Hi, I'd like you to start on a driverless pallet carrier: a low mobile robot that drives under a loaded pallet, lifts it off its stand and takes it to packing. It's for medium-sized warehouses that move EUR pallets all day and can't find forklift drivers. We expect to build about 400 a year. It sits in the middle of the market, so cost matters, but not as much as uptime.

The pallets are 1200 x 800 to EN 13698-1: lengthwise tunnels 227.5 wide, 100 high, 372.5 between centres. The stands hold a pallet's feet 350 mm above the floor, on ledges 15 mm thick under the two outer rows of blocks. There's 600 mm clear between the ledges and 1050 mm between the posts, and the robot enters lengthwise. It's a 1000 kg class machine counted with its lifting gear, which leaves 916 kg for the pallet. The load's centre can be 1.2 m above the floor and 100 mm off the pallet's middle, and an emergency stop mustn't tip it. Lifting should take no more than 5 s, and it should do at least 1 m/s laden.

It has to turn on the spot in a 1.8 m aisle, on concrete with dips of up to 10 mm under any one wheel. People walk there, so it must see all round, have a stop button in reach from every side, and pass ISO 3691-4. It takes jobs over the site's Wi-Fi. It should last an 8-hour shift, with top-ups between jobs from our 48 V chargers; we'll build the dock to suit. Indoors only, IP21. Empty, keep it under 400 kg for the service hoist. A fitter should be able to change the battery with hand tools while it stands on its wheels.

# The design

**Getting under the pallet**

The stand decides the layout. Its ledges occupy the space under the outer blocks, so I can lift the pallet only by its middle row of feet or through its tunnels. A rising platform under the middle row would balance 916 kg on a strip 145 wide. Two rails in the tunnels carry it on a 375 mm base instead, so I take those.

Each rail is 162 wide, which leaves about 31 mm a side for docking error. With its 1 mm friction strips it stands 96 above the deck. The deck is at 320 and its rubber pads reach 321, 14 below the ledges. Rail tops rise from 416 to 476. The pallet's top boards on the stand are at 450, so it comes 26 mm clear. Away from the stand the rails lower it onto nine pads, with 5 mm left over the rails, so the lift carries it only on the way into or out of a stand.

**60 mm of stroke from a 96 mm rail**

A vertical screw doesn't fit into the rail: a ball nut 85 long plus 60 of stroke already needs 145. So the screw lies flat and works two scissors per rail. The links are 110 between eyes and rise from 19 to 61 degrees. Flat, they are at their worst: span over rise is 104/36, so the screw pushes 2.89 times the load.

Half the pallet is 4.5 kN. With the load 100 off to one side and the pallet 31 off the robot's middle, one rail takes 0.5 + 131/375 = 85%, or 7.6 kN. A 400 W servo through 35:1 on a 10 mm lead gives 1.27 x 35 x 0.94 x 0.9 x 2π/0.01 = 23.6 kN at the nut, which is 8 kN at the rail. The screw is rated 29 kN dynamic. Its thrust bearing is rated 47 kN static against a 34.7 kN peak. At 3000 rpm the 50 mm nut travel takes 3.5 s.

Two 12.7 mm tie bars take the nut's force to both scissors. The nut's yoke swivels on trunnions, so a slope of the bars doesn't tilt the nut on the screw. A collar and a disc on the screw form the hard stops, which keeps the motor's force out of the rail base. Links, lugs and bars are laser-cut S355 with reamed eyes; the pins are ground 42CrMo4 in lined bushes or lugs.

**Keeping grip over a dip**

Two drive wheels on the middle axle let it turn on the spot, with castors at the corners. Mounted rigidly, a drive wheel over a 10 mm dip would hang. Springs alone fail too: stopping the laden robot at 1 m/s² takes 1.2 kN, which at a friction of 0.4 needs 3.1 kN on the drive wheels. That is all the empty robot weighs, so it would stand on its springs.

I therefore join each drive wheel to its front castor by a rocking arm, pivoted 315 ahead of the axle, so that the payload presses the wheel down. The pivots take 525/840 of the pallet's 9.0 kN, and 140/455 of that reaches the wheels: 1.7 kN. A spring on each arm's tail presses the wheel down with 550 x 580/455 = 0.7 kN, of which 0.6 is left because it also takes some load off the pivot. With the drives' and chassis' own weight I estimate 3.9 kN laden and 2.2 kN empty on the two wheels together, still to be measured. The arms swing 3 degrees each way, 16 mm at the wheel, between polyurethane buffers.

Laden, the robot weighs 1232 kg. Pulling away at 0.5 m/s² with 2% rolling drag takes 860 N, or 43 N m a wheel. An 800 W motor through 38:1 gives 1.75 x 38 x 0.9 = 60 N m rated, at 1.2 m/s.

With the wheel on the gearbox shaft, 2 kN at 59 mm overhang plus a 1.6 kN side skid at 100 mm radius would put 278 N m on a 25 mm shaft: 180 MPa, reversing every turn. So the wheel has its own double-row bearing on a hollow spindle. The shaft passes through and drives it by six rubber bushes, 150/(6 x 0.058) = 430 N each at peak, and carries torque only.

**Stopping without tipping**

Braking tips the chassis about the arm pivots. Counting the pallet alone, less the springs' push, it tips at (916 x 9.81 x 0.315 - 484)/(916 x 1.075) = 2.4 m/s² centred, and at 1.5 with the load 100 forward. The chassis' own weight adds reserve. The spring brakes have 1 N m each and give 1 x 38 / 0.1 x 2 = 0.76 kN, or 0.6 m/s², which is safe with the full pallet. The motors' peak could reach 2.4, so the controller limits their stopping ramp to 1 m/s² with any load.

**Plates, covers and sight lines**

At 400 a year the chassis is laser-cut S355, mostly 4.76 thick, with tabs that locate the plates for welding. A cast frame would need patterns and machining for the same job. Two long walls run under the rails, joined by bulkheads, floor and top plate. The pivot sockets are honed in line after welding, since welding moves them. The deck is 9.53 aluminium.

Two 275-degree safety scanners hang at opposite corners and together see all round. They look out through a slot 49 deep that runs round the whole body, so the covers split into upper shields, lower covers and hatches. Those are moulded PC-ABS, 3 mm thick, with draft and rounded inside corners. Bent sheet would need seams where the slot turns a corner, and metal would screen the aerials, which I put behind two opposite shields. The straight rim strips are extruded. Each corner has a stop button. Two depth cameras look ahead and eight range sensors watch the floor close by.

**Cables, assembly and service**

Each drive's five leads are tied to a comb on the chassis before they reach their plugs or terminals, so the arm's rocking flexes only the free loop. Most long harnesses are tied to bridges cut into the plates. Lift cables pass the deck through windows with raised rubber collars.

The welded chassis takes the pivots, arms and springs first, then electrics, rim strips, scanners, bumpers, corner covers, rear castors, battery, hatches and deck. The lifts go on last, each built up beforehand, and are then tested. The 15 kg battery slides out through the front hatch once two strap screws are undone. The drive tray comes out sideways behind a side hatch.

**Check against the brief**

- Pallet and stand: met. 31 mm side play in the tunnels, 14 mm under the ledges, 26 mm lift clear; 920 wide between posts at 1050.
- 916 kg: met by calculation. With the load 100 mm off-centre and 31 of docking error one rail lifts 7.6 kN against 8 rated. Friction in the scissors can use up that margin, so at the start of the stroke the servo may draw on its 12 kN peak. Load test to follow.
- Lift within 5 s: met, 3.5 s.
- 1 m/s laden: met, 1.2 m/s with the rails down; with them raised it is held to 0.3.
- No tipping: met by calculation. Lighter pallets stop harder on the brakes, so they and the motor ramp are to be tested. The worst is about 150 kg, 100 forward: it is braked at 760/466 = 1.6 m/s² and, with an estimated 250 kg of chassis and lifts centred 0.13 m above the pivots, tips at (150 x 9.81 x 0.215 + 250 x 9.81 x 0.315 - 484)/(150 x 1.075 + 250 x 0.13) = 3.1. Brakes of 2 N m would stop it at 3.3 and tip it. The price is a longer laden stop: 1.2²/(2 x 0.62) = 1.2 m from full speed on the brakes alone, plus the reaction time.
- 1.8 m aisle: met. The farthest corner is 785 from the turning centre, so it sweeps 1.57 m.
- 10 mm dips: met for the drive wheels by the arms' 16 mm of travel. A front castor reaches the bottom only if the frame sinks 10 x 315/455 = 7 mm at its pivot, and the rear castors are fixed to the frame, so over a dip one hangs or the robot rocks; that and the grip are to be tested. To keep every wheel down, the rear castors need a rocking beam across the frame. It isn't drawn yet, and tipping has to be worked out again with it.
- All-round sight and stop buttons: met in layout. The buttons sit on the long sides, 230 from the ends. The end hatches' latch buttons reach within 0.2 mm of the scanners' line of sight along the ends, so that view is to be tested. A scanner's beam is millimetres wide and will touch them, so the fields have to start 3 degrees outward of the lines along ends and sides. Even at a side's far end, 1.27 m off, that leaves out only 67 mm, inside the rim's 85, and past the corner the other scanner sees. ISO 3691-4 is to be assessed.
- Wi-Fi: to be tested on site.
- 8 hours: to be tested. 1.92 kWh allows 240 W on average, and electronics and lights take about 100 W, so heavy duty relies on the 48 V top-ups, through two copper pads under the floor, fused at 40 A.
- IP21: to be tested.
- Under 400 kg: met at an estimated 316 kg, with four M12 lifting points.
- Battery change: met on its wheels, with two strap screws to undo and 15 kg to slide out.
- Uptime: not shown. The life of treads, bushes and lift has to be worked out from the jobs per day, which I still have to ask for.
- Mid-market cost: not costed. The cover moulds are the largest risk at this volume, so they have to be priced before release.

Weak spots that stay open: the brakes need a friction of about 0.2 laden and 0.4 empty, and the motors' ramp 0.3 laden, so on a slick floor the robot slides. The scanners' stopping fields and the speed are set on each site from the longest stop measured on its slickest floor, which may slow it there. Where that means less than 1 m/s laden, the floor or the treads must change. Only the encoders keep the two rails level, so the controller must stop both if they differ by 3 mm, a limit still to be programmed. Each roller track is reamed together with its rail base, and the pair can't be exchanged singly.

The scanner fields aren't set yet, since those stops have still to be measured. That holds up the release: the robot shouldn't run among people before they're settled.

design.py (build123d, millimetres) builds the pieces and their assembly, and ends with product, the parts list, where each made piece names the folder of its shop programs. Its other words: bodies: what moves as one, the first standing still; joins: how the copies of a body hold; joints: a tree, each at 0 in the pose drawn; stops: copies that meet at the end of a range; loops: pins that close a linkage; couples: gears, screws, belts and cables; rolls: how it runs on the floor; springs: their two ends; order: each copy with the way it comes from, and how far; show: about six seconds of the product at work; along: threaded on before the wire is fixed; carries: the load of its use; yearly: how many are made in a year; spec: the ratings, loads, sizes and flows of such a product; drives: what moves each axis; tools: tool points with their payload; harnesses: wires and cables with their ends, holds and runs, cut to length; tolerances: datums, sizes and fits that matter, by piece. Part 1 of 5:

FILE: design.py
"""Pallet-carrying mobile robot, 1000 kg class, with a two-rail lift. The front faces -y, the left side +x."""
import math
from collections import defaultdict, namedtuple
from functools import cache

from build123d import *


BOTH = (1, -1)
SHEET, PLATE, THICK, HEAVY = 3.42, 4.76, 6.35, 12.7  # stock thicknesses
PITCH = {3: 0.5, 4: 0.7, 5: 0.8, 6: 1, 8: 1.25, 10: 1.5, 12: 1.75}  # ISO coarse threads
CLEAR = {3: 3.4, 4: 4.5, 5: 5.5, 6: 6.6, 8: 9, 10: 11}
LEAD_IN, EDGE_BREAK = 0.5, 0.3


def grid(dx, dy, x=0, y=0):
    return [(x + sx * dx / 2, y + sy * dy / 2) for sx in BOTH for sy in BOTH]


def polar(r, angle):
    return r * math.cos(math.radians(angle)), r * math.sin(math.radians(angle))


def bolt_circle(d, count, start=0):
    return [polar(d / 2, start + 360 * k / count) for k in range(count)]


# Deck and rim
DECK_Z, DECK_T, TOP_T = 320, 9.53, 7.94
TOP_Z = DECK_Z - DECK_T - TOP_T  # underside of the chassis' top plate
DECK_X, DECK_Y, DECK_R = 438, 655, 62
WAIST_X, WAIST_Y = 410, 630  # the deck's edge behind the rim strips
RIM_X, RIM_Y, RIM_R = 460, 675, 82
RIM_Z, RIM_EDGE_Z, RIM_TOP_Z, RIM_BEVEL = 284, 309, 318, 12
STRIP_W, STRIP_LAP, END_STRIP, SIDE_STRIP = 30, 32, 251, 423  # rim strips: width, flange, half lengths
SEAM = 0.5
PAD_W, PAD_L, PAD_T, PAD_SINK = 90, 130, 3, 2
PADS = [(x, y) for x in (-355, 355) for y in (-562, 0, 562)] + [(0, y) for y in (-535, 0, 535)]  # under the blocks of an EN 13698-1 pallet
DECK_SCREWS = [(sx * 360, sy * 482) for sx in BOTH for sy in BOTH]
LIFTING_HOLES, LIFTING_BOSS_D = [(sx * 325, sy * 481) for sx in BOTH for sy in BOTH], 18
BUMPER_SCREWS = [(264, 636), (326, 640), (420, 440), (423, 548)]
END_STRIP_SCREWS, SIDE_STRIP_SCREWS, STRIP_SCREW_IN = (-160, 0, 160), (-320, -110, 110, 320), 20

# Covers
WALL, DRAFT = 3, 1  # the covers' upright faces lean by the draft
ROOT_R, RIB_ROOT_R, HOLLOW_R = WALL / 2, WALL / 4, 2  # inside corners: between walls, at ribs and posts, behind rounded edges
SHUT_OFF = 3  # the least lean of an edge where a mould's halves shut on each other
CORNER_X, CORNER_Y, CORNER_R = 435, 655, 60
SIDE_X, END_Y = 420, 640  # hatch faces
OPENING_X, OPENING_Y, CORNER_RAMP = 222, 390, 26  # where the corners end, and the ramp down to the hatch
END_HATCH, SIDE_HATCH = OPENING_X - 2, OPENING_Y - 2  # half widths
SKIRT_Z, HATCH_Z, LEDGE_Z, BROW_Z, HATCH_TOP_Z = 41, 44, 175, 215, 282.5
SLOT_DEPTH, LEDGE_BEVEL, LEDGE_DROP = 49, 15, 5
SLOT_X, SLOT_Y = SIDE_X - SLOT_DEPTH, END_Y - SLOT_DEPTH
SHIELD_TOP_Z = TOP_Z - WALL
CORNER_LAP = 24  # flange of shield and lower cover under the shelf
CORNER_SCREWS = [(238, 577), (268, 577), (357, 410), (357, 485)]
COVER_WASHER_D, COVER_WASHER_T = 15, 1  # ISO 10644, large, captive on every screw of a plastic flange: 1.5 N m puts 10 MPa on it
LIGHT_X, LIGHT_Y, LIGHT_Z, LIGHT_W, LIGHT_H, LIGHT_R = 277, 518, 251, 30, 56, 5
SPRUE_X, SHIELD_SPRUE_Y, COVER_SPRUE_Y = SLOT_X - CORNER_LAP / 2, 462, 448  # on the flanges where shield and cover meet
SPRUE_WELL_D, SPRUE_WELL_H = 9, 0.8  # each flange has a well for the stub of the other's sprue
LENS_POSTS, LENS_DEPTH = [(18, -22), (-18, 22)], 13
SPOUT_W, SPOUT_OUT, SPOUT_Z, SPOUT_WALL, SPOUT_TILT, SPOUT_ASIDE = 22, 12, 288.5, 2, 30, 6  # under the bumpers
STOP_Y, PANEL_HOLE = 445, 16.2
AERIAL_X, AERIAL, AERIAL_SOCKET = 334, (20, 54, 6), 8  # inside the two shields that hold no scanner
CONTROL_W, CONTROL_H, CONTROL_Z, CONTROL_OUT, CONTROL_PITCH = 85, 44, 250, 34, 20.5
CONTROL_FEET = [(-14, -78), (14, -78)]
LATCH_Z, END_LATCH, SIDE_LATCH, KEEPER_DEPTH = 195, 196, 340, 66
HINGE_Z, HINGE_DEPTH, HATCH_LIP = 56, 12, 24
STATUS_Z, STATUS_H, STATUS_SOCKET, STATUS_SHORT = 207, 10, (12, 6), 19  # the strip ends so far before each latch
SCANNER_AT, SCANNER_R, SCANNER_BACK = (CORNER_X - CORNER_R, CORNER_Y - CORNER_R), 50, 55
SCANNER_WAY, APRON_Z = SCANNER_R + 2, LEDGE_Z + 4  # cover and shield are open behind the scanner, and its bracket closes the slot there
SCANNER_SOCKETS, SCANNER_HANG = {"safety": 246, "data": 266}, 3
RECESS_X, RECESS_BACK_X, RECESS_Z, RECESS_BACK_Z, RECESS_DEPTH = 149, 111, 81, 109, 41
NOSE_FOOT, NOSE_TOP, NOSE_HEEL_X = (24, -2, 91), (13, -31, 176), 79  # ends of the nose's front edge: across, out, up
CAMERA_FACE, CAMERA_YAW = 25, 30
CAMERA_L, CAMERA_W, CAMERA_T, CAMERA_SUNK, CAMERA_SCREWS = 86, 18, 10, 3, [(0, 22.5), (0, -22.5)]
HOLDER_SCREWS = [(28, 118), (-28, 118)]
PANEL_POSTS, CAMERA_BRACKET_DEPTH = [(sx * 96, z) for sx in BOTH for z in (124, 158)], 58

# Rails; heights are above the deck
RAIL_X, RAIL_L, RAIL_W, RAIL_H, RAIL_GAP = 187.5, 1200, 162, 95, 4  # they enter the tunnels of an EN 13698-1 pallet
RAIL_TAPER, RAIL_NOSE_W, RAIL_NOSE_DROP, RAIL_BEND = 55, 100, 18, 3.5
RAIL_SCREWS = [(0, 486), (35, 506), (-35, 506), (21, 534), (-21, 534)]
RAIL_EYE = 6  # thread in the cover's middle for a lifting eye, shut by a set screw
GRIP_W, GRIP_L, GRIP_X, GRIP_T = 50, 950, 43, 1
STROKE = 60

# Chassis
CLEARANCE = 30
FLOOR_Z = CLEARANCE + PLATE
WALL_X = 195  # inner face of the two long walls, under the rails
WALL_OUT = WALL_X + PLATE
WALL_END = END_Y - KEEPER_DEPTH - PLATE
BULKHEAD_Y = 363
SHELF_Z, SHELF_X, SHELF_Y = BROW_Z + WALL, 364, 584
SHELF_TOP = SHELF_Z + PLATE
RIB_YS, CORNER_RIB_Y, RIB_X, RIB_TAB_X, RIB_ARCH = (125, BULKHEAD_Y + PLATE / 2), 462, 350, 223, 282
HAND_WINDOWS = [(150, 356, 62, 200), (-230, -100, 62, 160)]  # behind the side hatches: drive tray and lift controller come out through one, the other leads to the pads
TAB, TAB_PLAY = 30, 0.4
WALL_TABS, BULKHEAD_TABS, SHELF_TABS, TRAY_TABS = (-500, -260, 160, 500), (110, 255), (-245, 245), (-310, -110)
BULKHEAD_SILL, DUCT_SILL, DUCT_TOP = 225, 75, 145
DRIVER_HOLE = 14  # over each screw that a plate would hide from a straight driver
HINGE_R, HINGE_SET_IN, PLUNGER_L, PLUNGER_PIN = 8, 25, 20.5, 5  # the plungers' ends keep the hatch within 0.8 of the middle
KEEPER_FOOT, KEEPER_TAB = 182, (10, 22)  # the tab, from the latch's axis, sets each keeper in a slot of the shelf
KEEPER_Z, LATCH_PLAY = LATCH_Z - 5.2, 0.5  # the latch's nose clears by 1, its bolt catches by 2.3 and lifts by 4
KICK_AT, KICK_L, KICK_PIN, HATCH_OPEN = 18, 35, 2, 101  # spring plungers, pressed in by 6, push an unlatched hatch out; open, it lies on the floor

# Bridges for cable ties, cut into shelves and walls
TIE_PITCH, LANE_PITCH = 140, 12
LANE_X, LANE_YS = 258, [k * TIE_PITCH for k in range(-4, 5)]  # three lanes along each shelf
CROSS_XS, CROSS_LANES = (226, 330), {408: 2, 492: 3}  # across its ends: the first lane, and how many
TRUNK_Z, TRUNK_YS = 243, LANE_YS[2:-2]  # four along each wall
RISER_Z, RISERS = 175, {398: 2, 481: 3, 457: 1}  # up each wall
LACING_Y, LACING_W, MOUNT_H = 474, 14, 5
COMB_W, COMB_TIES = 24, {"battery": 28, "encoder": 40, "feedback": 52, "brake": 64, "hall": 100, "phases": 145}  # behind the drives
FLOOR_TIES = [(-90, 100, False), (0, 10, True), (0, -110, True)]  # between the two drives; True where the lead runs lengthwise

# Bogies and drives; x is for the left side
WHEEL_D, WHEEL_W, TRACK, TREAD_T = 200, 50, 680, 8
AXLE_Z = WHEEL_D / 2
PIVOT_Y, PIVOT_Z, BOGIE_SWING, PIVOT_D = -315, 125, 3, 40
ARM_X, ARM_T, ARM_BACK, ARM_FOOT, TAIL_H = 281, 19.05, 70, 42, 24
# A spring on each arm's tail, 10 N/mm and 550 N, keeps 2.2 kN on the two drive wheels of the empty robot.
SPRING_AT, SPRING_D, SPRING_WIRE, SPRING_COILS, SPRING_L, SPRING_FREE = (ARM_X + ARM_T / 2, RIB_YS[0]), 45, 5, 10, 100, 155
SEAT_T, CAP_NECK, CAP_PEG, JACK_L = 5, 4, 8, 80  # the cap's neck leaves room for the cable ties under the shelf
SPRING_Z = SHELF_Z - CAP_NECK - SEAT_T - SPRING_L
TUBE_D, TUBE_X, TUBE_SEAT, SOCKET_FLANGE, SOCKET_L, SOCKET_BORE = 76.2, 250, 66, 10, 50, 35
DOG_AT, DOG_GROOVE, DOG_SCREW_L = 28, (30, 6), 16  # a dog point in a groove of each pivot shaft keeps it in its socket
BOSS_D, BOSS_SEAT, BOSS_L, BUSH_D, BUSH_FLANGE = 68, 62, 76, 44, 2
BOSS_X = TUBE_X + SOCKET_FLANGE + BUSH_FLANGE
BUFFER_YS, BUFFER_D, BUFFER_H, BUFFER_R = (-35, -465), 40, 25, 3
CASTOR_X, CASTOR_Y, CASTOR_D, CASTOR_H, CASTOR_TRAIL, CASTOR_PLATE = 300, 490, 100, 138, 35, 6
CASTOR_BOLTS, CASTOR_PAD = grid(60, 80), (90, 104)
DRIVE_RATIO, GEAR_PILOT, GEAR_BOLTS, SHAFT_D = 38, 70, bolt_circle(96, 6), 25
GEAR_L, MOTOR_L, BRAKE_L, ENCODER_L = 100, 95, 32, 18
SPINDLE_FLANGE, BEARING_3208 = 8, (40, 80, 30.2)  # a side skid puts 5.5 kN on one row
SPINDLE_SEAT, HUB_SEAT = BEARING_3208[0] - 0.02, BEARING_3208[1] - 0.03  # g6 in the ring that stands, N7 round the ring that turns
WHEEL_OUT = TRACK / 2 - WHEEL_W / 2 - ARM_X - ARM_T  # from the arm's face to the wheel
HUB_DISH, HUB_LIP, HUB_SHOULDER, HUB_FACE = 3, 2, 73, 43.5
# The ring floats 1 off the hub and turns it through six rubber bushes, 430 N each at 150 N m: the wheel is located by its bearing alone.
RING_D, RING_T, RING_GAP, RING_BOLTS = 132, 6, 1, bolt_circle(116, 6, 30)
COUPLING_D, COUPLING_CORE, COUPLING_L = 20, 10, 19
TREAD_KEYS, TREAD_KEY_W, TREAD_KEY_H = (13, 37), 8, 2
KEY_W, KEY_H, KEY_L, KEY_SHAFT, KEY_HUB = 8, 7, 45, 4, 3.3  # DIN 6885; 108 MPa on its flank at 150 N m
SET_SCREW_L = 10

# Lift; x is from the rail's middle, z above the deck
BASE_X, BASE_Y, BASE_BEND, BASE_SCREWS = 72.8, 543, 6, grid(60, 680)
BASE_END, BASE_NOSE_H = 592, 72
CABLE_WAY, COLLAR_W, COLLAR_H = (152, 190, 205, 300), 7, 6
TRACK_T, ROLLER_D, ROLLER_W, PIN_D, PIN_PLAY = 9.53, 35, 19, 15, 0.04
SADDLE_Z = RAIL_H - SHEET - THICK
LOW_PIN_Z, HIGH_PIN_Z = PLATE + TRACK_T + ROLLER_D / 2, SADDLE_Z - ROLLER_D / 2
LINK_L, LINK_W, LINK_BORE = 110, 28, 17
LINK_RISE = HIGH_PIN_Z - LOW_PIN_Z
LINK_SPAN = math.sqrt(LINK_L**2 - LINK_RISE**2)
LINK_ANGLE = math.degrees(math.asin(LINK_RISE / LINK_L))
RAIL_RANGE = [-1.5, STROKE + 1.5]  # from one hard stop to the other
LINK_RANGE = [math.degrees(math.asin((LINK_RISE + z) / LINK_L)) - LINK_ANGLE for z in RAIL_RANGE]
NUT_RANGE = [LINK_SPAN - math.sqrt(LINK_L**2 - (LINK_RISE + z) ** 2) for z in RAIL_RANGE]
SCISSOR_Y, END_PLAY = 468, 0.4
INNER_LINK_X = 23
OUTER_LINK_X = INNER_LINK_X + HEAVY + END_PLAY + 1
LOW_LUG_X, TIE_X = INNER_LINK_X - 1 - END_PLAY - HEAVY, OUTER_LINK_X + HEAVY + END_PLAY
LUG_TAB, TRACK_SCREWS, TRACK_DOWELS = 14, [(0, -32), (0, 10), (0, 52)], [(0, -11), (0, 31)]
YOKE_Y, YOKE_T, YOKE_X, YOKE_HEIGHTS, TRUNNION_D, TRUNNION_IN, TRUNNION_BORE = -156, 30, 49, (-25.5, 40), 16, 20, 18
SCREW_D, SCREW_LEAD, NUT_D, NUT_PCD, LIFT_RATIO = 25, 10, 40, 51, 35  # nut flange to DIN 69051
NUT_BOLTS = bolt_circle(NUT_PCD, 4, 45)
BLOCK_Y, BLOCK_T, BLOCK_X, BLOCK_SCREW_X = -113, 43, 49.5, 44.5
BLOCK_SPOTS = [(s * BLOCK_SCREW_X, BLOCK_Y + BLOCK_T / 2) for s in BOTH]
KEEL_X, KEEL_Z, WING_X, WING_Z, WING_TOP = 27, -31, 74, 15, 43.5  # the block's heights are from the screw's axis; the radius under its wings starts above the tie bars
THRUST_BEARING, SERVO_PILOT, SERVO_BOLTS = (20, 52, 28), 38, grid(72, 34)
TRUNNION_SEAT, THRUST_SEAT = TRUNNION_D - 0.03, THRUST_BEARING[1] - 0.02
SERVO_W, SERVO_FLANGE, SERVO_GEAR_L, SERVO_L = 60, (86, 50), 80, 135
NUT_FACE, NUT_FLANGE, NUT_L = BLOCK_Y + BLOCK_T - YOKE_Y - YOKE_T / 2, 12, 73  # from the block's gearbox face
COLLAR_L, SCREW_END = NUT_FACE + NUT_RANGE[0] - NUT_FLANGE - BLOCK_T, NUT_FACE + NUT_L + NUT_RANGE[1]
HOME_AT, HOME_L, HOME_GAP, THIN_NUT_T = (-20, 35), 80, 1, 4  # the sensor is sure to see the yoke 1.9 before the stop
GUIDE_Y, GUIDE_Z, GUIDE_T, GUIDE_SCREWS = 300, 68, 4, [(-15, 0), (15, 0)]

# Electrics
TRAY_Z, STANDOFF_H, BOARD_T = FLOOR_Z + THICK, 10, 1.6
BATTERY_W, BATTERY_L, BATTERY_H, BATTERY_Z = 260, 400, 98, 180  # it slides out through the front hatch, over the cameras
BATTERY_BACK, BATTERY_COLLAR = 15, 3  # the tray's flange, and the collars of the pack's guide pins that stop on it
BATTERY_WAY, BATTERY_GUIDE_H = BATTERY_W / 2 + 2, 25  # side guides keep the pack within 2 of the middle; its pins catch 4.3
BATTERY_FRONT = BATTERY_BACK - BATTERY_COLLAR - BATTERY_L
DOCK_Z, DOCK_PIN_X, DOCK_PIN_D, DOCK_X, DOCK_NOSE, DOCK_DEPTH, DOCK_SCREWS = 35, 110, 12, -45, (48, 20), 14, [(-33, 0), (33, 0)]
SPONGE_W, SPONGE_T, STRAP_SCREW, STRAP_AT = 40, 5, 155, 202
STRAP_Z = -BULKHEAD_Y - PLATE - BATTERY_FRONT + 3.5  # the strap squeezes two sponge pads by 30%
# Bars from wall to wall, by their undersides. The front one is above the battery's way, and the battery slides on the runner.
BARS = {"rear": (LACING_Y, SHELF_Z), "front": (-LACING_Y, 283), "drives": (138, 93), "runner": (-535, BATTERY_Z - PLATE - 0.5)}
END_TRAY_Y, DRIVE_TRAY_Y, END_TRAY, DRIVE_TRAY, TRAY_DOWELS = 449, 253, (376, 146), (376, 200), [(-180, 0), (180, 0)]
POWER_BOARD, POWER_BOARD_AT, POWER_BOARD_HOLES = (150, 90), (100, 470), grid(140, 80) + [(0, 40), (0, -40)]
CARRIER_BOARD, CARRIER_BOARD_AT, CARRIER_BOARD_HOLES = (240, 64), (0, 185), grid(230, 54) + [(s * x, y) for s in BOTH for x, y in ((45, -20), (24, 27))]
PROXIMITY_BOARD = (46, 60)
SERVICE_Y, SERVICE_X = 565, (-185, 18)
DISCONNECT_AT, RELEASE_AT, INLET_AT = (-140, 105), (-80, 125), (-25, 105)
CHARGE_Y, CHARGE_BLOCK, CHARGE_PAD, CHARGE_PAD_X, CHARGE_PAD_T = -232, (200, 92, 12), (50, 70), 40, 7.94
EAR_T = 5.5  # mounting flange of the bought control units


# ---------------------------------------------------------------- Sketches and features
CUT, KEEP = Mode.SUBTRACT, Mode.INTERSECT
UP, DOWN = (0, 0, 1), (0, 0, -1)
FACING = Plane(origin=(0, 0, 0), x_dir=(-1, 0, 0), z_dir=(0, 1, 0))  # a hatch's face, seen from outside

# A machined hole from `at` along `way`. kind: drill, tap or ream; blind: the drill's depth; sink: the countersink across.
Bore = namedtuple("Bore", "kind at way d depth blind sink pitch", defaults=(0, 0, 0))


def drilled(d, spots, t, kind="drill", sink=0):
    """Holes down through a plate that lies on z = 0."""
    return [Bore(kind, (x, y, t), DOWN, d, t, sink=sink) for x, y in spots]


def tapped(d, spots, t, pitch=0):
    return [hole._replace(pitch=pitch) for hole in drilled(d, spots, t, "tap")]


def sunk(thread):
    """The countersink for an ISO 10642 head."""
    return round(2.24 * thread, 2)


def tan(angle):
    return math.tan(math.radians(angle))


def rect(x0, x1, y0, y1, r=0):
    (x0, x1), (y0, y1) = sorted((x0, x1)), sorted((y0, y1))
    return [(x0, y0, r), (x1, y0, r), (x1, y1, r), (x0, y1, r)]


def oblong(w, h, r=0, x=0, y=0):
    return rect(x - w / 2, x + w / 2, y - h / 2, y + h / 2, r)


def mirrored(half):
    """Corners on the +x side, from below, closed by their mirror image."""
    return half + [(-x, *rest) for x, *rest in reversed(half)]


def quartered(quarter):
    """Corners of the +x +y quarter, anticlockwise, mirrored to all four."""
    return mirrored([(x, -y, *r) for x, y, *r in reversed(quarter)] + quarter)


def inset(corners, by):
    """An anticlockwise outline moved inward."""
    moved = []
    for before, (x, y, *r), after in zip(corners[-1:] + corners, corners, corners[1:] + corners[:1]):
        a, b = (Vector(x, y) - Vector(before[:2])).normalized(), (Vector(after[:2]) - Vector(x, y)).normalized()
        shift = Vector(-a.Y - b.Y, a.X + b.X) * (by / (1 + a.dot(b)))
        moved.append((x + shift.X, y + shift.Y, max(r[0] - math.copysign(1, a.cross(b).Z) * by, 0) if r and r[0] else 0))
    return moved


def outline(corners):
    """A sketch through corners (x, y) or (x, y, radius)."""
    turn = sum(a[0] * b[1] - a[1] * b[0] for a, b in zip(corners, corners[1:] + corners[:1]))
    with BuildSketch(mode=Mode.PRIVATE) as sketch:
        Polygon(*[c[:2] for c in corners[::1 if turn > 0 else -1]], align=None)
        for x, y, r in (c for c in corners if len(c) > 2 and c[2]):
            fillet(sketch.vertices().sort_by_distance((x, y, 0))[0], r)
    return sketch.sketch


def discs(d, spots=((0, 0),)):
    with BuildSketch(mode=Mode.PRIVATE) as sketch:
        with Locations(*spots):
            Circle(d / 2)
    return sketch.sketch


def stadium(length, width, turn=90):
    with BuildSketch(mode=Mode.PRIVATE) as sketch:
        SlotOverall(length, width, rotation=turn)
    return sketch.sketch


def hexagon(flats):
    return bolt_circle(flats / math.cos(math.pi / 6), 6)


def prism(shape, start, end, plane=Plane.XY, mode=Mode.ADD, taper=0):
    """Extrudes a sketch, or a list of corners, between two heights over a plane; a taper narrows it toward the end."""
    faces = (plane.offset(start) * (outline(shape) if isinstance(shape, list) else shape)).faces()
    way = plane.z_dir * (1 if end > start else -1)
    extrude([f if f.normal_at().dot(way) > 0 else -f for f in faces], abs(end - start), taper=taper, mode=mode)


def turned(profile, plane=Plane.XY, mode=Mode.ADD):
    """Revolves corners (diameter, height) about a plane's z axis."""
    revolve(plane * (Plane.XZ * outline([(d / 2, *rest) for d, *rest in profile])), Axis(plane.origin, plane.z_dir), mode=mode)


def bore(holes):
    """Cuts machined holes; threads are plain, at the major diameter."""
    tools = []
    for h in holes:
        wall = [(h.sink, 0), (h.d, (h.sink - h.d) / 2)] if h.sink else [(h.d, 0)]
        wall += [(h.d, h.depth)]
        if h.blind:
            core = {"tap": h.d - (h.pitch or PITCH.get(h.d, 0)), "ream": h.d - 0.5, "drill": h.d}[h.kind]
            wall += [(core, h.depth), (core, h.blind)] * (h.kind != "drill") + [(0, h.blind + core / 2 / tan(59))]
        else:
            wall += [(0, h.depth)]
        section = Plane.XZ * outline([(0, 0)] + [(d / 2, z) for d, z in wall])
        tools.append(Plane(h.at, z_dir=h.way) * Solid.revolve(section.face(), 360, Axis.Z))
    if tools:
        add(tools, mode=CUT)


def plate(corners, t, windows=(), rounds=(), holes=()):
    """A flat piece on z = 0: outline, cut windows, cut round holes (d, x, y), machined holes."""
    with BuildPart() as piece:
        prism(corners, 0, t)
        cuts = [outline(w) for w in windows] + [discs(d, [(x, y)]) for d, x, y in rounds]
        if cuts:
            extrude([c.face() for c in cuts], t, dir=UP, mode=CUT)
        bore(holes)
    return piece.part


def folded(path, t, r):
    """The section of bent sheet: path is one face, and the metal lies to the left of it."""
    ways = [(Vector(b) - Vector(a)).normalized() for a, b in zip(path, path[1:])]
    near, far = [], []
    for (x, y), a, b in zip(path, ways[:1] + ways, ways + ways[-1:]):
        shift, turn = Vector(-a.Y - b.Y, a.X + b.X) * (t / (1 + a.dot(b))), a.cross(b).Z
        radii = (0, 0) if abs(turn) < 1e-9 else (r + t, r) if turn > 0 else (r, r + t)
        near.append((x, y, radii[0]))
        far.append((x + shift.X, y + shift.Y, radii[1]))
    return near + far[::-1]


def ring(inside, outside, start, end):
    return [(inside, start), (outside, start), (outside, end), (inside, end)]


def lathed(profile, holes=()):
    """A turned piece about z, with its drilled holes."""
    with BuildPart() as piece:
        turned(profile)
        bore(holes)
    return piece.part


def stepped(*steps, lead=LEAD_IN):
    """Corners of a turned outside from steps (diameter, from, to), chamfered at both ends; a negative lead gives a bore."""
    (d0, z0), *middle, (d1, z1) = [c for d, start, end in steps for c in ((d, start), (d, end))]
    return [(d0 - 2 * lead, z0), (d0, z0 + abs(lead)), *middle, (d1, z1 - abs(lead)), (d1 - 2 * lead, z1)]


def bored(*steps):
    return stepped(*steps, lead=-LEAD_IN)


def sleeve(outside, inside=None, holes=(), grooves=()):
    """A turned piece from its outside, its bore, its drilled holes and its grooves (diameter, from, to)."""
    with BuildPart() as piece:
        turned(outside + (inside[::-1] if inside else [(0, outside[-1][1]), (0, outside[0][1])]))
        for d, start, end in grooves:
            turned([(d, start), (d + 10, start), (d + 10, end), (d, end)], mode=CUT)
        bore(holes)
    return piece.part


def inside_corners(part, least=30):
    """The edges where two faces meet in a hollow, and turn by more than so many degrees."""
    met, hollow = {}, []
    for face in part.faces():
        for edge in face.edges():
            a = face.normal_at(edge @ 0.5)
            b = met.setdefault(edge, a)
            if a.get_angle(b) > least and part.is_inside(edge @ 0.5 + (a - b).normalized() * 0.05):
                hollow.append(edge)
    return ShapeList(hollow)


def other_hand(part):
    with BuildPart() as piece:
        add(part)
        mirror(about=Plane.XZ, mode=Mode.REPLACE)
    return piece.part


# ---------------------------------------------------------------- Deck and rim
DECK_PLAN = quartered([(WAIST_X, SIDE_STRIP - STRIP_W), (DECK_X, SIDE_STRIP - STRIP_W + DECK_X - WAIST_X), (DECK_X, DECK_Y, DECK_R),
                       (END_STRIP - STRIP_W + DECK_Y - WAIST_Y, DECK_Y), (END_STRIP - STRIP_W, WAIST_Y)])
PAD_PLAN, PAD_POCKET = oblong(PAD_W, PAD_L, 8), (PAD_W + 1, PAD_L + 1, 8.5)
LIFT_MOUNTS = [(s * RAIL_X + x, y) for s in BOTH for x, y in BASE_SCREWS]
TIP_RELIEFS, TIP_RELIEF_D = [(s * RAIL_X + x, y) for s in BOTH for x, y in BLOCK_SPOTS], 12.7  # under the screws of the lifts' bearing blocks
LIFT_CABLE_WAYS = [rect(s * CABLE_WAY[0], s * CABLE_WAY[1], *CABLE_WAY[2:], 12) for s in BOTH]
DECK_ROUNDS = [(LIFTING_BOSS_D + 1, *p) for p in LIFTING_HOLES] + [(10, *p) for p in LIFT_MOUNTS]
DECK_HOLES = drilled(CLEAR[8], DECK_SCREWS, DECK_T, sink=sunk(8))


@cache
def make_deck():
    with BuildPart() as deck:
        add(plate(DECK_PLAN, DECK_T, LIFT_CABLE_WAYS, DECK_ROUNDS, DECK_HOLES))
        for spot in PADS:
            prism(oblong(*PAD_POCKET, *spot), DECK_T - PAD_SINK, DECK_T, mode=CUT)
        prism(discs(TIP_RELIEF_D, TIP_RELIEFS), DECK_T - PAD_SINK, DECK_T, mode=CUT)
    return deck.part


@cache
def make_deck_pad():
    return plate(PAD_PLAN, PAD_T)


COLLAR_WINDOW = oblong(CABLE_WAY[1] - CABLE_WAY[0], CABLE_WAY[3] - CABLE_WAY[2], 12)
COLLAR_PLAN = inset(COLLAR_WINDOW, -COLLAR_W)


@cache
def make_cable_collar():
    """Sealed onto the deck, it keeps water out of a lift's cable way."""
    return plate(COLLAR_PLAN, COLLAR_H, [COLLAR_WINDOW])


BUMPER_X, BUMPER_Y = END_STRIP + SEAM, SIDE_STRIP + SEAM  # where it meets the rim strips
BUMPER_PLAN = [(BUMPER_X, BUMPER_Y), (WAIST_X + STRIP_W + 3, BUMPER_Y), (RIM_X, BUMPER_Y + 19), (RIM_X, RIM_Y, RIM_R), (BUMPER_X + 19, RIM_Y), (BUMPER_X, WAIST_Y + STRIP_W)]
BUMPER_SEAT = inset([(0, 0), (DECK_X, 0), (DECK_X, DECK_Y, DECK_R), (0, DECK_Y)], -SEAM - 0.3)


def bumper_band(wall):
    ring = [(0, 0), (RIM_X, 0), (RIM_X, RIM_Y, RIM_R), (0, RIM_Y)]
    bevel = math.degrees(math.atan2(RIM_BEVEL, RIM_TOP_Z - RIM_EDGE_Z))
    with BuildPart() as body:
        prism(inset(ring, wall), RIM_Z, RIM_EDGE_Z - wall / 2)
        prism(inset(ring, wall), RIM_EDGE_Z - wall / 2, RIM_TOP_Z - wall, taper=bevel)
        prism(inset(BUMPER_PLAN, wall + 0.05), RIM_Z, DECK_Z, mode=KEEP, taper=1.5 * DRAFT)
    return body.part


@cache
def bumper_room():
    """The hollow under the band, with four webs across it."""
    (x, y, _), *skirt = inset(BUMPER_PLAN, WALL + 0.05)
    with BuildPart() as room:
        add(bumper_band(WALL))
        prism(inset(BUMPER_SEAT, -WALL), DECK_Z, RIM_Z, mode=CUT, taper=DRAFT)
        prism(rect(BUMPER_X + 6, RIM_X + 5, BUMPER_Y + 6, RIM_Y + 5), RIM_Z, DECK_Z, mode=KEEP, taper=DRAFT)
        fillet([e for e in room.edges().filter_by_position(Axis.Z, TOP_Z, DECK_Z) if e.length > DECK_R], ROOT_R)
        for web in (oblong(2.2, 40, 0, 320, RIM_Y - 10), oblong(2.2, 40, 0, 372, RIM_Y - 10), oblong(40, 2.2, 0, RIM_X - 10, 505), oblong(40, 2.2, 0, RIM_X - 10, 585)):
            prism(web, DECK_Z, SHIELD_TOP_Z, mode=CUT, taper=DRAFT)
            fillet([e for e in room.edges(Select.NEW) if e.center().Z > TOP_Z or e.length < WALL], RIB_ROOT_R)
        prism([(x, y), *skirt], RIM_Z, SHIELD_TOP_Z, taper=1.5 * DRAFT)  # the shield's top edge goes in here
        prism(inset(BUMPER_SEAT, -1), RIM_Z, SHIELD_TOP_Z, taper=SHUT_OFF)  # and leaves through both ends
    return room.part


@cache
def make_bumper():
    """Rear left and front right corner of the rim: a hollow band round the deck, with a flange under the top plate."""
    with BuildPart() as bumper:
        add(bumper_band(0))
        prism(BUMPER_SEAT, DECK_Z, TOP_Z, mode=CUT, taper=DRAFT)
        fillet(inside_corners(bumper.part), ROOT_R)
        add(bumper_room(), mode=CUT)
        prism(inset(BUMPER_SEAT, 30), RIM_Z, DECK_Z, mode=CUT)
        prism(discs(CLEAR[5] + 0.5, BUMPER_SCREWS), RIM_Z, DECK_Z, mode=CUT)
    return bumper.part


@cache
def make_scanner_bumper():
    return other_hand(make_bumper())


def rim_strip_section():
    """Outward from the deck's edge, and up."""
    knee, low = STRIP_W - RIM_BEVEL, TOP_Z - WALL
    return [(-STRIP_LAP, TOP_Z), (SEAM, TOP_Z), (SEAM, RIM_TOP_Z + 1), (knee, RIM_TOP_Z + 1), (STRIP_W, RIM_EDGE_Z + 1), (STRIP_W, RIM_Z), (STRIP_W - WALL, RIM_Z),
            (STRIP_W - WALL, RIM_EDGE_Z - 0.5), (knee - 1, RIM_TOP_Z + 1 - WALL), (SEAM + WALL, RIM_TOP_Z + 1 - WALL), (SEAM + WALL, low), (-STRIP_LAP, low)]


def rim_strip_holes(screws):
    return [Bore("drill", (x, -STRIP_SCREW_IN, TOP_Z), DOWN, CLEAR[5] + 1, WALL) for x in screws]


def rim_strip(half, screws):
    tip, depth = half - SEAM, STRIP_W + STRIP_LAP
    with BuildPart() as strip:
        prism(rim_strip_section(), -half, half, Plane.YZ)
        prism(mirrored([(tip - depth - 1, -STRIP_LAP - 1), (tip + 1, STRIP_W + 1)]), RIM_Z, DECK_Z, mode=KEEP)  # mitres
        bore(rim_strip_holes(screws))
    return strip.part


@cache
def make_end_rim():
    return rim_strip(END_STRIP, END_STRIP_SCREWS)


@cache
def make_side_rim():
    return rim_strip(SIDE_STRIP, SIDE_STRIP_SCREWS)


# ---------------------------------------------------------------- Corners, drawn at the rear left
CORNER_ONLY = rect(OPENING_X, RIM_X, OPENING_Y, RIM_Y)
COVER_DRAFT, SEAM_WEB = 0.6, 2 * WALL


def behind_scanner(half):
    return Pos(*SCANNER_AT) * Rot(0, 0, -45) * outline(rect(-half, half, -100, 0))


def sprue_well(y, way):
    prism(discs(SPRUE_WELL_D, [(SPRUE_X, y)]), BROW_Z, BROW_Z + way * SPRUE_WELL_H, mode=CUT, taper=45)


def corner_plan(blend):
    return [(OPENING_X - CORNER_RAMP, OPENING_Y - CORNER_RAMP), (2 * SIDE_X - CORNER_X, OPENING_Y - CORNER_RAMP), (CORNER_X, OPENING_Y + CORNER_RAMP, blend),
            (CORNER_X, CORNER_Y, CORNER_R), (OPENING_X + CORNER_RAMP, CORNER_Y, blend), (OPENING_X - CORNER_RAMP, 2 * END_Y - CORNER_Y)]


def corner_inside():
    """What the flanges of shield and lower cover leave open."""
    return outline(rect(0, SLOT_X - CORNER_LAP, 0, SLOT_Y - CORNER_LAP)) - discs(2 * SCANNER_R + 24, [SCANNER_AT])


def on_shield(x, y, heading):
    """A plane on the shield's drafted wall at the height of the lights: z outward, y up."""
    out = Vector(*polar(1, heading))
    return Plane(Vector(x, y, LIGHT_Z) - out * ((SHIELD_TOP_Z - LIGHT_Z) * tan(DRAFT)), x_dir=polar(1, heading + 90), z_dir=out + Vector(0, 0, -tan(DRAFT)))


END_LIGHT, SIDE_LIGHT, STOP_SEAT = on_shield(LIGHT_X, CORNER_Y, 90), on_shield(CORNER_X, LIGHT_Y, 0), on_shield(CORNER_X, STOP_Y, 0)
AERIAL_SEAT = on_shield(AERIAL_X, CORNER_Y, 90)
CONTROL_SEAT = Plane(Vector(*SCANNER_AT, CONTROL_Z) + Vector(*polar(CONTROL_OUT, 45)), x_dir=polar(1, 135), z_dir=polar(1, 45))
LIGHT_WINDOW = oblong(LIGHT_W, LIGHT_H, LIGHT_R)
# Openings in the shields' walls: shape, seat, how far behind the seat they begin
SHIELD_WINDOWS = [(outline(LIGHT_WINDOW), END_LIGHT, WALL + 0.1), (outline(LIGHT_WINDOW), SIDE_LIGHT, WALL + 0.1), (discs(PANEL_HOLE), STOP_SEAT, WALL + 0.1)]
CONTROL_HALF = outline([(2, -CONTROL_H / 2, 8), (CONTROL_W / 2, -CONTROL_H / 2), (CONTROL_W / 2, CONTROL_H / 2), (2, CONTROL_H / 2, 8)])
CONTROL_WINDOWS = [(CONTROL_HALF, Plane((*SCANNER_AT, CONTROL_Z), x_dir=polar(1, 90 - a), z_dir=polar(1, a)), 3.5 - CONTROL_W / 2) for a in (0, 90)]


def on_spout(x, y, heading):
    """A plane on the underside of a spout above a light: z is its sensor's line of sight, to the floor 90 to 265 from the wall; y leads outward."""
    out = Vector(*polar(1, heading))
    return Plane(Vector(x, y, SPOUT_Z) + out * SPOUT_OUT / 2, x_dir=polar(1, heading + 90), z_dir=out * tan(SPOUT_TILT) + Vector(DOWN))


END_SPOUT, SIDE_SPOUT = on_spout(LIGHT_X + SPOUT_ASIDE, CORNER_Y, 90), on_spout(CORNER_X, LIGHT_Y + SPOUT_ASIDE, 0)


def level(seat):
    return Plane((seat.origin.X, seat.origin.Y), x_dir=seat.x_dir, z_dir=UP)


def spout(seat, wall):
    """Its outside, or with a wall the room inside it, which is open toward the chassis."""
    with BuildPart() as body:
        prism(rect(wall - SPOUT_W / 2, SPOUT_W / 2 - wall, wall - SPOUT_OUT / 2, SPOUT_OUT, 2.5 - wall), SHIELD_TOP_Z, RIM_Z - 5, level(seat), taper=DRAFT)
        split(bisect_by=seat.offset(-wall), keep=Keep.BOTTOM)
    return body.part


def opening(shape, seat, behind):
    """It runs level, as the mould's slide draws."""
    with BuildPart() as core:
        extrude(seat.offset(-behind) * shape, 100, dir=Vector(seat.z_dir.X, seat.z_dir.Y).normalized())
    return core.part


@cache
def shield_body(wall):
    """The shield's outside, or with a wall the room inside it."""
    with BuildPart() as body:
        prism(inset(corner_plan(10), wall), BROW_Z + wall, SHIELD_TOP_Z)
        draft(body.faces().sort_by(Axis.Z)[1:-1], Plane.XY.offset(SHIELD_TOP_Z), -DRAFT)
        if wall:
            prism(inset(CORNER_ONLY, wall), SHIELD_TOP_Z, BROW_Z, mode=KEEP, taper=COVER_DRAFT)
            fillet(body.edges(Select.NEW).filter_by_position(Axis.Z, SHELF_TOP, RIM_Z), ROOT_R)
        fillet(body.edges().group_by(Axis.Z)[0], 4 - wall)
    return body.part


def open_back(x, y, start, end):
    """Opens a corner's two ends behind the faces at x and y, but for a narrow web whose edge leans."""
    x, y = x - SEAM_WEB, y - SEAM_WEB
    with BuildPart() as back:
        prism([(0, 0), (x, 0), (x, OPENING_Y + CORNER_RAMP), (OPENING_X + CORNER_RAMP, y), (0, y)], start, end, taper=SHUT_OFF)
    return back.part


def shield_back():
    return open_back(SIDE_X, END_Y, SHIELD_TOP_Z, SHELF_Z)


@cache
def make_shield():
    with BuildPart() as shield:
        add(shield_body(0))
        for seat in (END_SPOUT, SIDE_SPOUT):
            add(spout(seat, 0))
            add(spout(seat, SPOUT_WALL), mode=CUT)
            prism(oblong(9, 5.6, 0, 0, 0.5), SPOUT_Z + 6, SPOUT_Z - 3, level(seat), CUT, DRAFT)
        add(shield_body(WALL), mode=CUT)
        add(shield_back(), mode=CUT)
        prism(CORNER_ONLY, SHIELD_TOP_Z, BROW_Z, mode=KEEP, taper=COVER_DRAFT)
        prism(corner_inside(), BROW_Z, SHIELD_TOP_Z, mode=CUT)
        prism(discs(CLEAR[5] + 0.5, CORNER_SCREWS), BROW_Z, BROW_Z + WALL, mode=CUT)
        sprue_well(COVER_SPRUE_Y, 1)
        add([opening(*window) for window in SHIELD_WINDOWS], mode=CUT)
    return shield.part


@cache
def make_control_shield():
    with BuildPart() as shield:
        add(make_shield())
        add([opening(*window) for window in CONTROL_WINDOWS], mode=CUT)
        prism(discs(8, CONTROL_SCREWS), BROW_Z, BROW_Z + WALL, mode=CUT)  # room for the tips of the panel's screws
    return shield.part


@cache
def make_scanner_shield():
    with BuildPart() as shield:
        add(make_shield())
        prism(discs(2 * SCANNER_WAY, [SCANNER_AT]) + behind_scanner(SCANNER_WAY), BROW_Z, BROW_Z + WALL, mode=CUT)
    return other_hand(shield.part)


@cache
def corner_cover_body(wall, scanner):
    """Skirt, ledge and the slot's back wall; with a wall, the room inside them."""
    with BuildPart() as neck:
        prism(inset([(150, 320), (SLOT_X, 320), (SLOT_X, SLOT_Y, 12), (150, SLOT_Y)], wall), LEDGE_Z - 6, BROW_Z - wall, taper=DRAFT)
        if scanner:
            prism(discs(2 * (SCANNER_R + 7 + wall), [SCANNER_AT]), BROW_Z, LEDGE_Z - 6, mode=CUT, taper=DRAFT)
    with BuildPart() as body:
        prism(inset(corner_plan(20), wall - 0.7), SKIRT_Z, LEDGE_Z - wall)
        draft(body.faces().sort_by(Axis.Z)[1:-1], Plane.XY.offset(SKIRT_Z), COVER_DRAFT)
        top = body.faces().sort_by(Axis.Z)[-1]
        chamfer(top.edges(), LEDGE_BEVEL - wall / 2, LEDGE_DROP - wall / 6, reference=top)
        fillet(body.edges().filter_by_position(Axis.Z, LEDGE_Z - wall - LEDGE_DROP - 0.5, LEDGE_Z - wall - LEDGE_DROP + 1), HOLLOW_R if wall else 4)
        add(neck.part)
        prism(inset(CORNER_ONLY, wall - 0.5), SKIRT_Z, BROW_Z, mode=KEEP, taper=COVER_DRAFT)
        fillet(inside_corners(body.part), ROOT_R + wall)
        if wall:
            webs_and_flange = [body.faces().sort_by(Axis.X)[0], body.faces().sort_by(Axis.Y)[0], body.faces().sort_by(Axis.Z)[-1]]
            fillet([e for face in webs_and_flange for e in face.edges() if e.center().Z > SKIRT_Z + 1], ROOT_R)
    return body.part


def cover_back():
    return open_back(SIDE_X, END_Y, SKIRT_Z, LEDGE_Z - SEAM_WEB) + open_back(SLOT_X, SLOT_Y, LEDGE_Z - SEAM_WEB, BROW_Z - SEAM_WEB)


def cover_notch(scanner):
    """What is cut from the cover's top: the inside of its flange, and the way for a scanner's bracket."""
    with BuildPart() as notch:
        prism(corner_inside(), BROW_Z + 1, BROW_Z - SEAM_WEB, taper=SHUT_OFF)
        if scanner:
            prism(behind_scanner(SCANNER_WAY + 1.5), BROW_Z + 1, APRON_Z - 1, taper=SHUT_OFF)
    return notch.part


def corner_cover(scanner):
    with BuildPart() as cover:
        add(corner_cover_body(0, scanner))
        add(corner_cover_body(WALL, scanner), mode=CUT)
        add(cover_back(), mode=CUT)
        add(cover_notch(scanner), mode=CUT)
        sprue_well(SHIELD_SPRUE_Y, -1)
        prism(discs(CLEAR[5] + 0.5, CORNER_SCREWS), BROW_Z - WALL, BROW_Z, mode=CUT)
        if scanner:
            prism(discs(2 * SCANNER_WAY, [SCANNER_AT]), LEDGE_Z - WALL - LEDGE_DROP, LEDGE_Z, mode=CUT)
    return cover.part


@cache
def make_corner_cover():
    return corner_cover(False)


@cache
def make_scanner_cover():
    return other_hand(corner_cover(True))


@cache
def make_lens():
    """Opal cap of a signal light, z outward from the shield's face; its two posts carry a proximity board."""
    cap = inset(LIGHT_WINDOW, 0.2)
    with BuildPart() as lens:
        prism(oblong(LIGHT_W + 14, LIGHT_H + 5, 3), -WALL, -WALL - 2)
        prism(cap, -WALL, 0.8, taper=2)
        prism(inset(cap, 2), -WALL - 2, -1.2, mode=CUT, taper=2)
        prism(discs(6, LENS_POSTS), -WALL - 2, -LENS_DEPTH, taper=DRAFT)
        prism(discs(2.3, LENS_POSTS), -LENS_DEPTH, -WALL - 1.5, mode=CUT, taper=0.5)
    return lens.part


# ---------------------------------------------------------------- Hatches: x along, y outward from the face
HATCH_BACK = -SLOT_DEPTH - WALL
HATCH_SECTION = [(0, HATCH_Z, 4), (0, LEDGE_Z - LEDGE_DROP, 4), (-LEDGE_BEVEL, LEDGE_Z + 0.7, 6), (-SLOT_DEPTH, LEDGE_Z + 2, 1), (-SLOT_DEPTH, BROW_Z - 1, 1), (0, BROW_Z, 4),
                 (0, HATCH_TOP_Z, 4), (-70, HATCH_TOP_Z + 70 * tan(DRAFT)), (-70, HATCH_Z - 70 * tan(DRAFT))]
HATCH_EDGE = [(-11, DECK_Z), (-11, HATCH_TOP_Z - 8), (HATCH_BACK - 2, BROW_Z + 6), (HATCH_BACK - 2, LEDGE_Z - 8), (-HATCH_LIP, HINGE_Z + 10), (-HATCH_LIP, 0)]  # from the side


def hatch_body(half, wall):
    """The hatch's outside, or with a wall the room inside it."""
    with BuildPart() as body:
        prism([(y, z, max(r, HOLLOW_R) if r and wall else r) for y, z, r in inset(HATCH_SECTION, wall)], -half - 1, half + 1, Plane.YZ)
        prism(mirrored([(half - wall + 8 * tan(DRAFT), HATCH_BACK - 8), (half - wall + HATCH_BACK * tan(DRAFT), 1)]), 0, DECK_Z, mode=KEEP)
    return body.part


def hinge_notches(half):
    """Room for the hinge arms in the hatch's lip, seen from below."""
    return [[(s * (half - 7), -WALL - 1), (s * (half - 45), -WALL - 1), (s * (half - 46.5), -30), (s * (half - 5.5), -30)] for s in BOTH]


def hatch(half, latch, ribs):
    with BuildPart() as room:
        add(hatch_body(half, WALL))
        fillet([e for e in room.edges() if abs(e.center().X) > latch and e.center().Y > HATCH_BACK - 4], ROOT_R)
        for x in ribs:
            prism([(x - 0.9, 0), (x + 0.9, 0), (x + 0.7, -12), (x - 0.7, -12)], 0, 300, mode=CUT)
        fillet([e for e in room.edges() if min(abs(e.center().X - x) for x in ribs) < 1 and (e.center().Y > -11 or e.length < 2)], RIB_ROOT_R)
    with BuildPart() as door:
        add(hatch_body(half, 0))
        add(room.part, mode=CUT)
        prism([(1, 0), (1, DECK_Z), *HATCH_EDGE], -half - 1, half + 1, Plane.YZ, KEEP)
        for notch in hinge_notches(half):
            prism(notch, HATCH_Z - 2, HATCH_Z + 6, mode=CUT)
        prism(discs(PANEL_HOLE, [(s * latch, LATCH_Z) for s in BOTH]), HATCH_BACK, -SLOT_DEPTH, FACING, CUT)
        prism(inset(oblong(*STATUS_SOCKET, 0.5, status_lead(latch), STATUS_Z), -0.5), HATCH_BACK, -SLOT_DEPTH, FACING, CUT)
    return door.part


def status_lead(latch):
    return latch - STATUS_SHORT - 14


def hatch_holes(half):
    return [Bore("drill", (s * half, -HINGE_DEPTH, HINGE_Z), (-s, 0, 0), 5.3, WALL + 2) for s in BOTH]


def rear_moulding():
    return hatch(END_HATCH, END_LATCH, (-135, -45, 45, 135))


def side_moulding():
    return hatch(SIDE_HATCH, SIDE_LATCH, range(-275, 276, 110))


def front_moulding():
    with BuildPart() as door:
        add(hatch(END_HATCH, END_LATCH, (-110, 110)))
        prism(rect(-RECESS_X - 4.2, RECESS_X + 4.2, RECESS_Z - 4.2, LEDGE_Z + 3.2), -SLOT_DEPTH - 6, 1, FACING, CUT, COVER_DRAFT)  # round the camera panel
    return door.part


def hinged(moulding, half):
    with BuildPart() as door:
        add(moulding)
        bore(hatch_holes(half))
    return door.part


@cache
def make_rear_hatch():
    return hinged(rear_moulding(), END_HATCH)


@cache
def make_side_hatch():
    return hinged(side_moulding(), SIDE_HATCH)


@cache
def make_front_hatch():
    return hinged(front_moulding(), END_HATCH)


def camera_seat(side):
    """The face of the nose that a camera looks through: z its line of sight, y up along it."""
    foot, top = (Vector(side * x, y, z) for x, y, z in (NOSE_FOOT, NOSE_TOP))
    along, (x, y) = (top - foot).normalized(), polar(1, -CAMERA_YAW)
    sight = along.cross(Vector(x, side * y)).normalized()
    across = along.cross(sight)
    return Plane((foot + top) / 2 - across * (side * CAMERA_FACE / 2) - along * 1.5, x_dir=across, z_dir=sight)


def facet(a, b, c):
    """The plane through three corners that are anticlockwise from outside."""
    return Plane(a, z_dir=(Vector(b) - Vector(a)).cross(Vector(c) - Vector(a)))

def faceted(planes, grow):
    """The solid behind planes and their mirror images."""
    with BuildPart() as body:
        prism(rect(0, 200, -70, 10), 60, 200)
        for plane in planes:
            split(bisect_by=plane.offset(grow), keep=Keep.BOTTOM)
        mirror(about=Plane.YZ)
    return body.part


def camera_nose(wall):
    seat, back = camera_seat(1), -RECESS_DEPTH
    low, high = (seat.from_local_coords((-CAMERA_FACE / 2, y, 0)) for y in (-40, 40))
    return faceted([seat, facet(NOSE_FOOT, (0, *NOSE_FOOT[1:]), NOSE_TOP), facet((1, 0, LEDGE_Z - 0.5), (0, 0, LEDGE_Z - 0.5), (0, back, LEDGE_Z + 1)),
                    facet((NOSE_HEEL_X, back, RECESS_BACK_Z), low, high), Plane((0, -0.3, 0), z_dir=(0, 1, 0))], -wall)


PANEL_WALL = 2.5
RECESS = [Plane((0, -RECESS_DEPTH, 0), z_dir=(0, -1, 0)), facet((RECESS_BACK_X, -RECESS_DEPTH, 0), (RECESS_X, 0, 0), (RECESS_X, 0, 1)),
          facet((0, 0, RECESS_Z), (1, 0, RECESS_Z), (0, -RECESS_DEPTH, RECESS_BACK_Z))]
PANEL_LEDGE = [(0, LEDGE_Z - LEDGE_DROP), (-LEDGE_BEVEL, LEDGE_Z + 0.7), (HATCH_BACK, LEDGE_Z + 2)]


def under_ledge():
    front, (knee, _), (rear, z) = [(y, z - PANEL_WALL) for y, z in PANEL_LEDGE]
    return [front, (knee, z - (knee - rear) * tan(SHUT_OFF)), (rear, z)]


def nose_room():
    with BuildPart() as room:
        add(camera_nose(PANEL_WALL))
        fillet(room.faces().sort_by(Axis.Z)[-1].edges().sort_by(Axis.Y)[1:], ROOT_R)
    return room.part


@cache
def make_camera_panel():
    back, wall, rear = -RECESS_DEPTH, PANEL_WALL, HATCH_BACK
    with BuildPart() as air:
        add(faceted(RECESS, 0))
        fillet([e for e in air.edges() if e.center().Y < 0 and e.center().Z < LEDGE_Z], wall / 2)
        add(camera_nose(0), mode=CUT)
    with BuildPart() as panel:
        add(faceted(RECESS, wall))
        prism(under_ledge() + [(rear, 190), (0, 190)], -160, 160, Plane.YZ)
        fillet(inside_corners(panel.part).filter_by_position(Axis.Z, RECESS_BACK_Z, LEDGE_Z), ROOT_R)  # under the ledge
        prism(PANEL_LEDGE + [(rear, 0), (0, 0)], -200, 200, Plane.YZ, KEEP)
        add(air.part, mode=CUT)
        add(nose_room(), mode=CUT)
        prism(rect(-RECESS_X - 2.4, RECESS_X + 2.4, RECESS_Z - 2.4, 190), rear, 0, FACING, KEEP, COVER_DRAFT)
        for seat in map(camera_seat, BOTH):  # windows, cut in the line of draw, in a bevelled surround
            extrude(Pos(0, 1, 0) * (seat * stadium(CAMERA_L - 6, CAMERA_W - 2)), 5, dir=(0, -1, 0), mode=CUT)
            prism(stadium(CAMERA_L - 1, CAMERA_W + 3), 0, -1.2, seat, CUT, 50)
        prism(discs(9, PANEL_POSTS), back - wall, -CAMERA_BRACKET_DEPTH, FACING, taper=DRAFT)
        fillet(panel.edges(Select.LAST).filter_by(GeomType.CIRCLE).group_by(Axis.Y)[-1], RIB_ROOT_R)
        prism(discs(3.3, PANEL_POSTS), -CAMERA_BRACKET_DEPTH, back - wall, FACING, CUT, 0.5)
    return panel.part


@cache
def make_camera_holder():
    """Sets both cameras' lines of sight from the bracket."""
    seat_depth = CAMERA_SUNK + CAMERA_T
    with BuildPart() as holder:
        add(faceted([camera_seat(1)], -seat_depth))
        prism(rect(-35, 35, 94, 156, 3), -CAMERA_BRACKET_DEPTH, -20, FACING, KEEP)
        split(bisect_by=facet(NOSE_FOOT, (0, *NOSE_FOOT[1:]), NOSE_TOP).offset(-8), keep=Keep.BOTTOM)
        for seat in map(camera_seat, BOTH):
            prism(discs(CLEAR[3], CAMERA_SCREWS), 0, -70, seat, CUT)
            prism(discs(6.5, CAMERA_SCREWS) + outline(rect(-3.25, 3.25, -60, CAMERA_SCREWS[1][1])), -seat_depth - 4, -70, seat, CUT)  # the lower one is open below
            prism(rect(-14, 14, -60, -30), 0, -70, seat, CUT)  # room for the plug
        prism(discs(3.3, HOLDER_SCREWS), -CAMERA_BRACKET_DEPTH, 12 - CAMERA_BRACKET_DEPTH, FACING, CUT)
    return holder.part


# ---------------------------------------------------------------- Rail covers
GRIP_PLAN = oblong(GRIP_W, GRIP_L, 3)
RAIL_SPOTS = [(x, s * y) for s in BOTH for x, y in RAIL_SCREWS]
RAIL_HOLES = [Bore("drill", (*p, RAIL_H), DOWN, CLEAR[4], SHEET, sink=sunk(4)) for p in RAIL_SPOTS] + [Bore("tap", (0, 0, RAIL_H), DOWN, RAIL_EYE, SHEET)]


@cache
def make_rail_cover():
    """One blank: the top runs on into slope and nose, the sides into the cheeks."""
    half, end, nose = RAIL_W / 2, RAIL_L / 2, RAIL_NOSE_W / 2
    knee, low, round_ = end - RAIL_TAPER, RAIL_H - RAIL_NOSE_DROP, RAIL_BEND + SHEET
    # Narrow relief gaps part the slope from the cheeks
    straight, fall, draw = knee - 3, RAIL_NOSE_DROP / RAIL_TAPER, (half - nose) / RAIL_TAPER
    under = RAIL_H - SHEET * math.hypot(1, fall) - 0.4
    tilted = Plane((0, knee, RAIL_H), x_dir=(1, 0, 0), z_dir=(0, fall, 1))
    run = math.hypot(RAIL_TAPER, RAIL_NOSE_DROP)
    with BuildPart() as slope:
        prism(folded([(end, RAIL_GAP), (end, low), (knee, RAIL_H), (straight, RAIL_H)], SHEET, RAIL_BEND), -half, half, Plane.YZ)
        prism(mirrored([(half - round_, -10), (half - round_, 2), (half - 3, 2), (half - 3, 6), (nose + 2, run - 5.5), (nose + 2, 2 * run)]), -RAIL_H, 10, tilted, KEEP)
    slanted = Plane((half, knee, 0), x_dir=(-draw, 1, 0), z_dir=(1, draw, 0))
    reach = (RAIL_TAPER - SHEET - 0.4) * math.hypot(1, draw)
    with BuildPart() as cheeks:
        prism(folded([(half, straight), (half, knee), (nose, end)], SHEET, RAIL_BEND), RAIL_GAP, RAIL_H)
        prism([(-10, RAIL_GAP), (reach, RAIL_GAP), (reach, under - fall * (RAIL_TAPER - SHEET - 0.4), 4), (3, under - 3 * fall), (3, RAIL_H - round_), (-10, RAIL_H - round_)],
              -20, 10, slanted, KEEP)
        mirror(about=Plane.YZ)
    with BuildPart() as cover:
        prism(folded([(half, RAIL_GAP), (half, RAIL_H), (-half, RAIL_H), (-half, RAIL_GAP)], SHEET, RAIL_BEND), -straight, 0, Plane.XZ)
        add([slope.part, cheeks.part])
        mirror(about=Plane.XZ)
        bore(RAIL_HOLES)
    return cover.part


@cache
def make_rail_grip():
    return plate(GRIP_PLAN, GRIP_T)


# ---------------------------------------------------------------- Chassis: tabbed plates, MIG welded
def slot(x, y, along, across):
    return oblong(along + TAB_PLAY, across + TAB_PLAY, 0, x, y)


def tie_bridge(x, y, upright=False, lanes=1, way=1):
    """A row of slots; a cable tie goes round each bridge between two."""
    offsets = [way * (k - 0.5) * LANE_PITCH for k in range(lanes + 1)]
    return [oblong(5, 10, 0, x + by, y) if upright else oblong(10, 5, 0, x, y + by) for by in offsets]


def tabs(middles, base, tip):
    """Corners of tabs along an edge that runs toward +x."""
    return [c for m in middles for c in ((m - TAB / 2, base), (m - TAB / 2, tip), (m + TAB / 2, tip), (m + TAB / 2, base))]


def upright(corners):
    return [(y, x, *r) for x, y, *r in corners]


def flipped(spots):
    return [(x, -y) for x, y in spots]


def hinge_nose(root, pin):
    """Its neck is cut away below for the lip of the open hatch."""
    low, high, tip = HINGE_Z - HINGE_R, HINGE_Z + HINGE_R, pin + HINGE_R
    return [(root, HINGE_Z - 3, 4), (pin - 9, HINGE_Z - 3, 2), (pin - 6, low, 3), (tip, low, HINGE_R - 0.1), (tip, high, HINGE_R - 0.1), (root, high, 4)]


def tray_screws(size):
    return grid(size[0] - 16, size[1] - 16)


ZERO, HALF_TURN = Location(), Rot(0, 0, 180)
SCANNER_PLACES = [turn * Pos(SCANNER_AT[0], -SCANNER_AT[1]) * Rot(0, 0, -135) for turn in (ZERO, HALF_TURN)]
SCANNER_SCREWS = grid(60, 40, 0, 252)
# Three hollow screws in a scanner's bracket bear on the top plate and level the scan plane; a bolt through each clamps it there, so the flange takes no preload.
# All heads point down, and are worked through the open corner with deck and lifts on.
SCANNER_LEVELS, LEVEL_D, LEVEL_L, LEVEL_HEAD, LEVEL_NUT_T = [(-38, -74), (38, -74), (0, -114)], 10, 14, 5, 5
CAMERA_FEET = [(s * 80, -CAMERA_BRACKET_DEPTH - 27) for s in BOTH]
SERVICE_FEET = [(x, SERVICE_Y - 27) for x in (-175, -102, 8)]
CHARGE_SCREWS = grid(CHARGE_BLOCK[0] - 20, 30)
TRAYS = ((END_TRAY, -END_TRAY_Y), (DRIVE_TRAY, DRIVE_TRAY_Y), (END_TRAY, END_TRAY_Y))
WALL_SLOTS = [slot(s * (WALL_X + PLATE / 2), y, PLATE, TAB) for s in BOTH for y in WALL_TABS]
TRAY_SPOTS, DOWEL_SPOTS = [(x, y + at) for size, at in TRAYS for x, y in tray_screws(size)], [(x, y + at) for _, at in TRAYS for x, y in TRAY_DOWELS]
CHARGE_SPOTS = [(x, y + CHARGE_Y) for x, y in CHARGE_SCREWS]
FLOOR_HOLES = (tapped(5, TRAY_SPOTS + [(x, -END_Y - y) for x, y in CAMERA_FEET] + SERVICE_FEET, PLATE) + tapped(4, CHARGE_SPOTS, PLATE)
               + drilled(5.98, DOWEL_SPOTS, PLATE, "ream"))
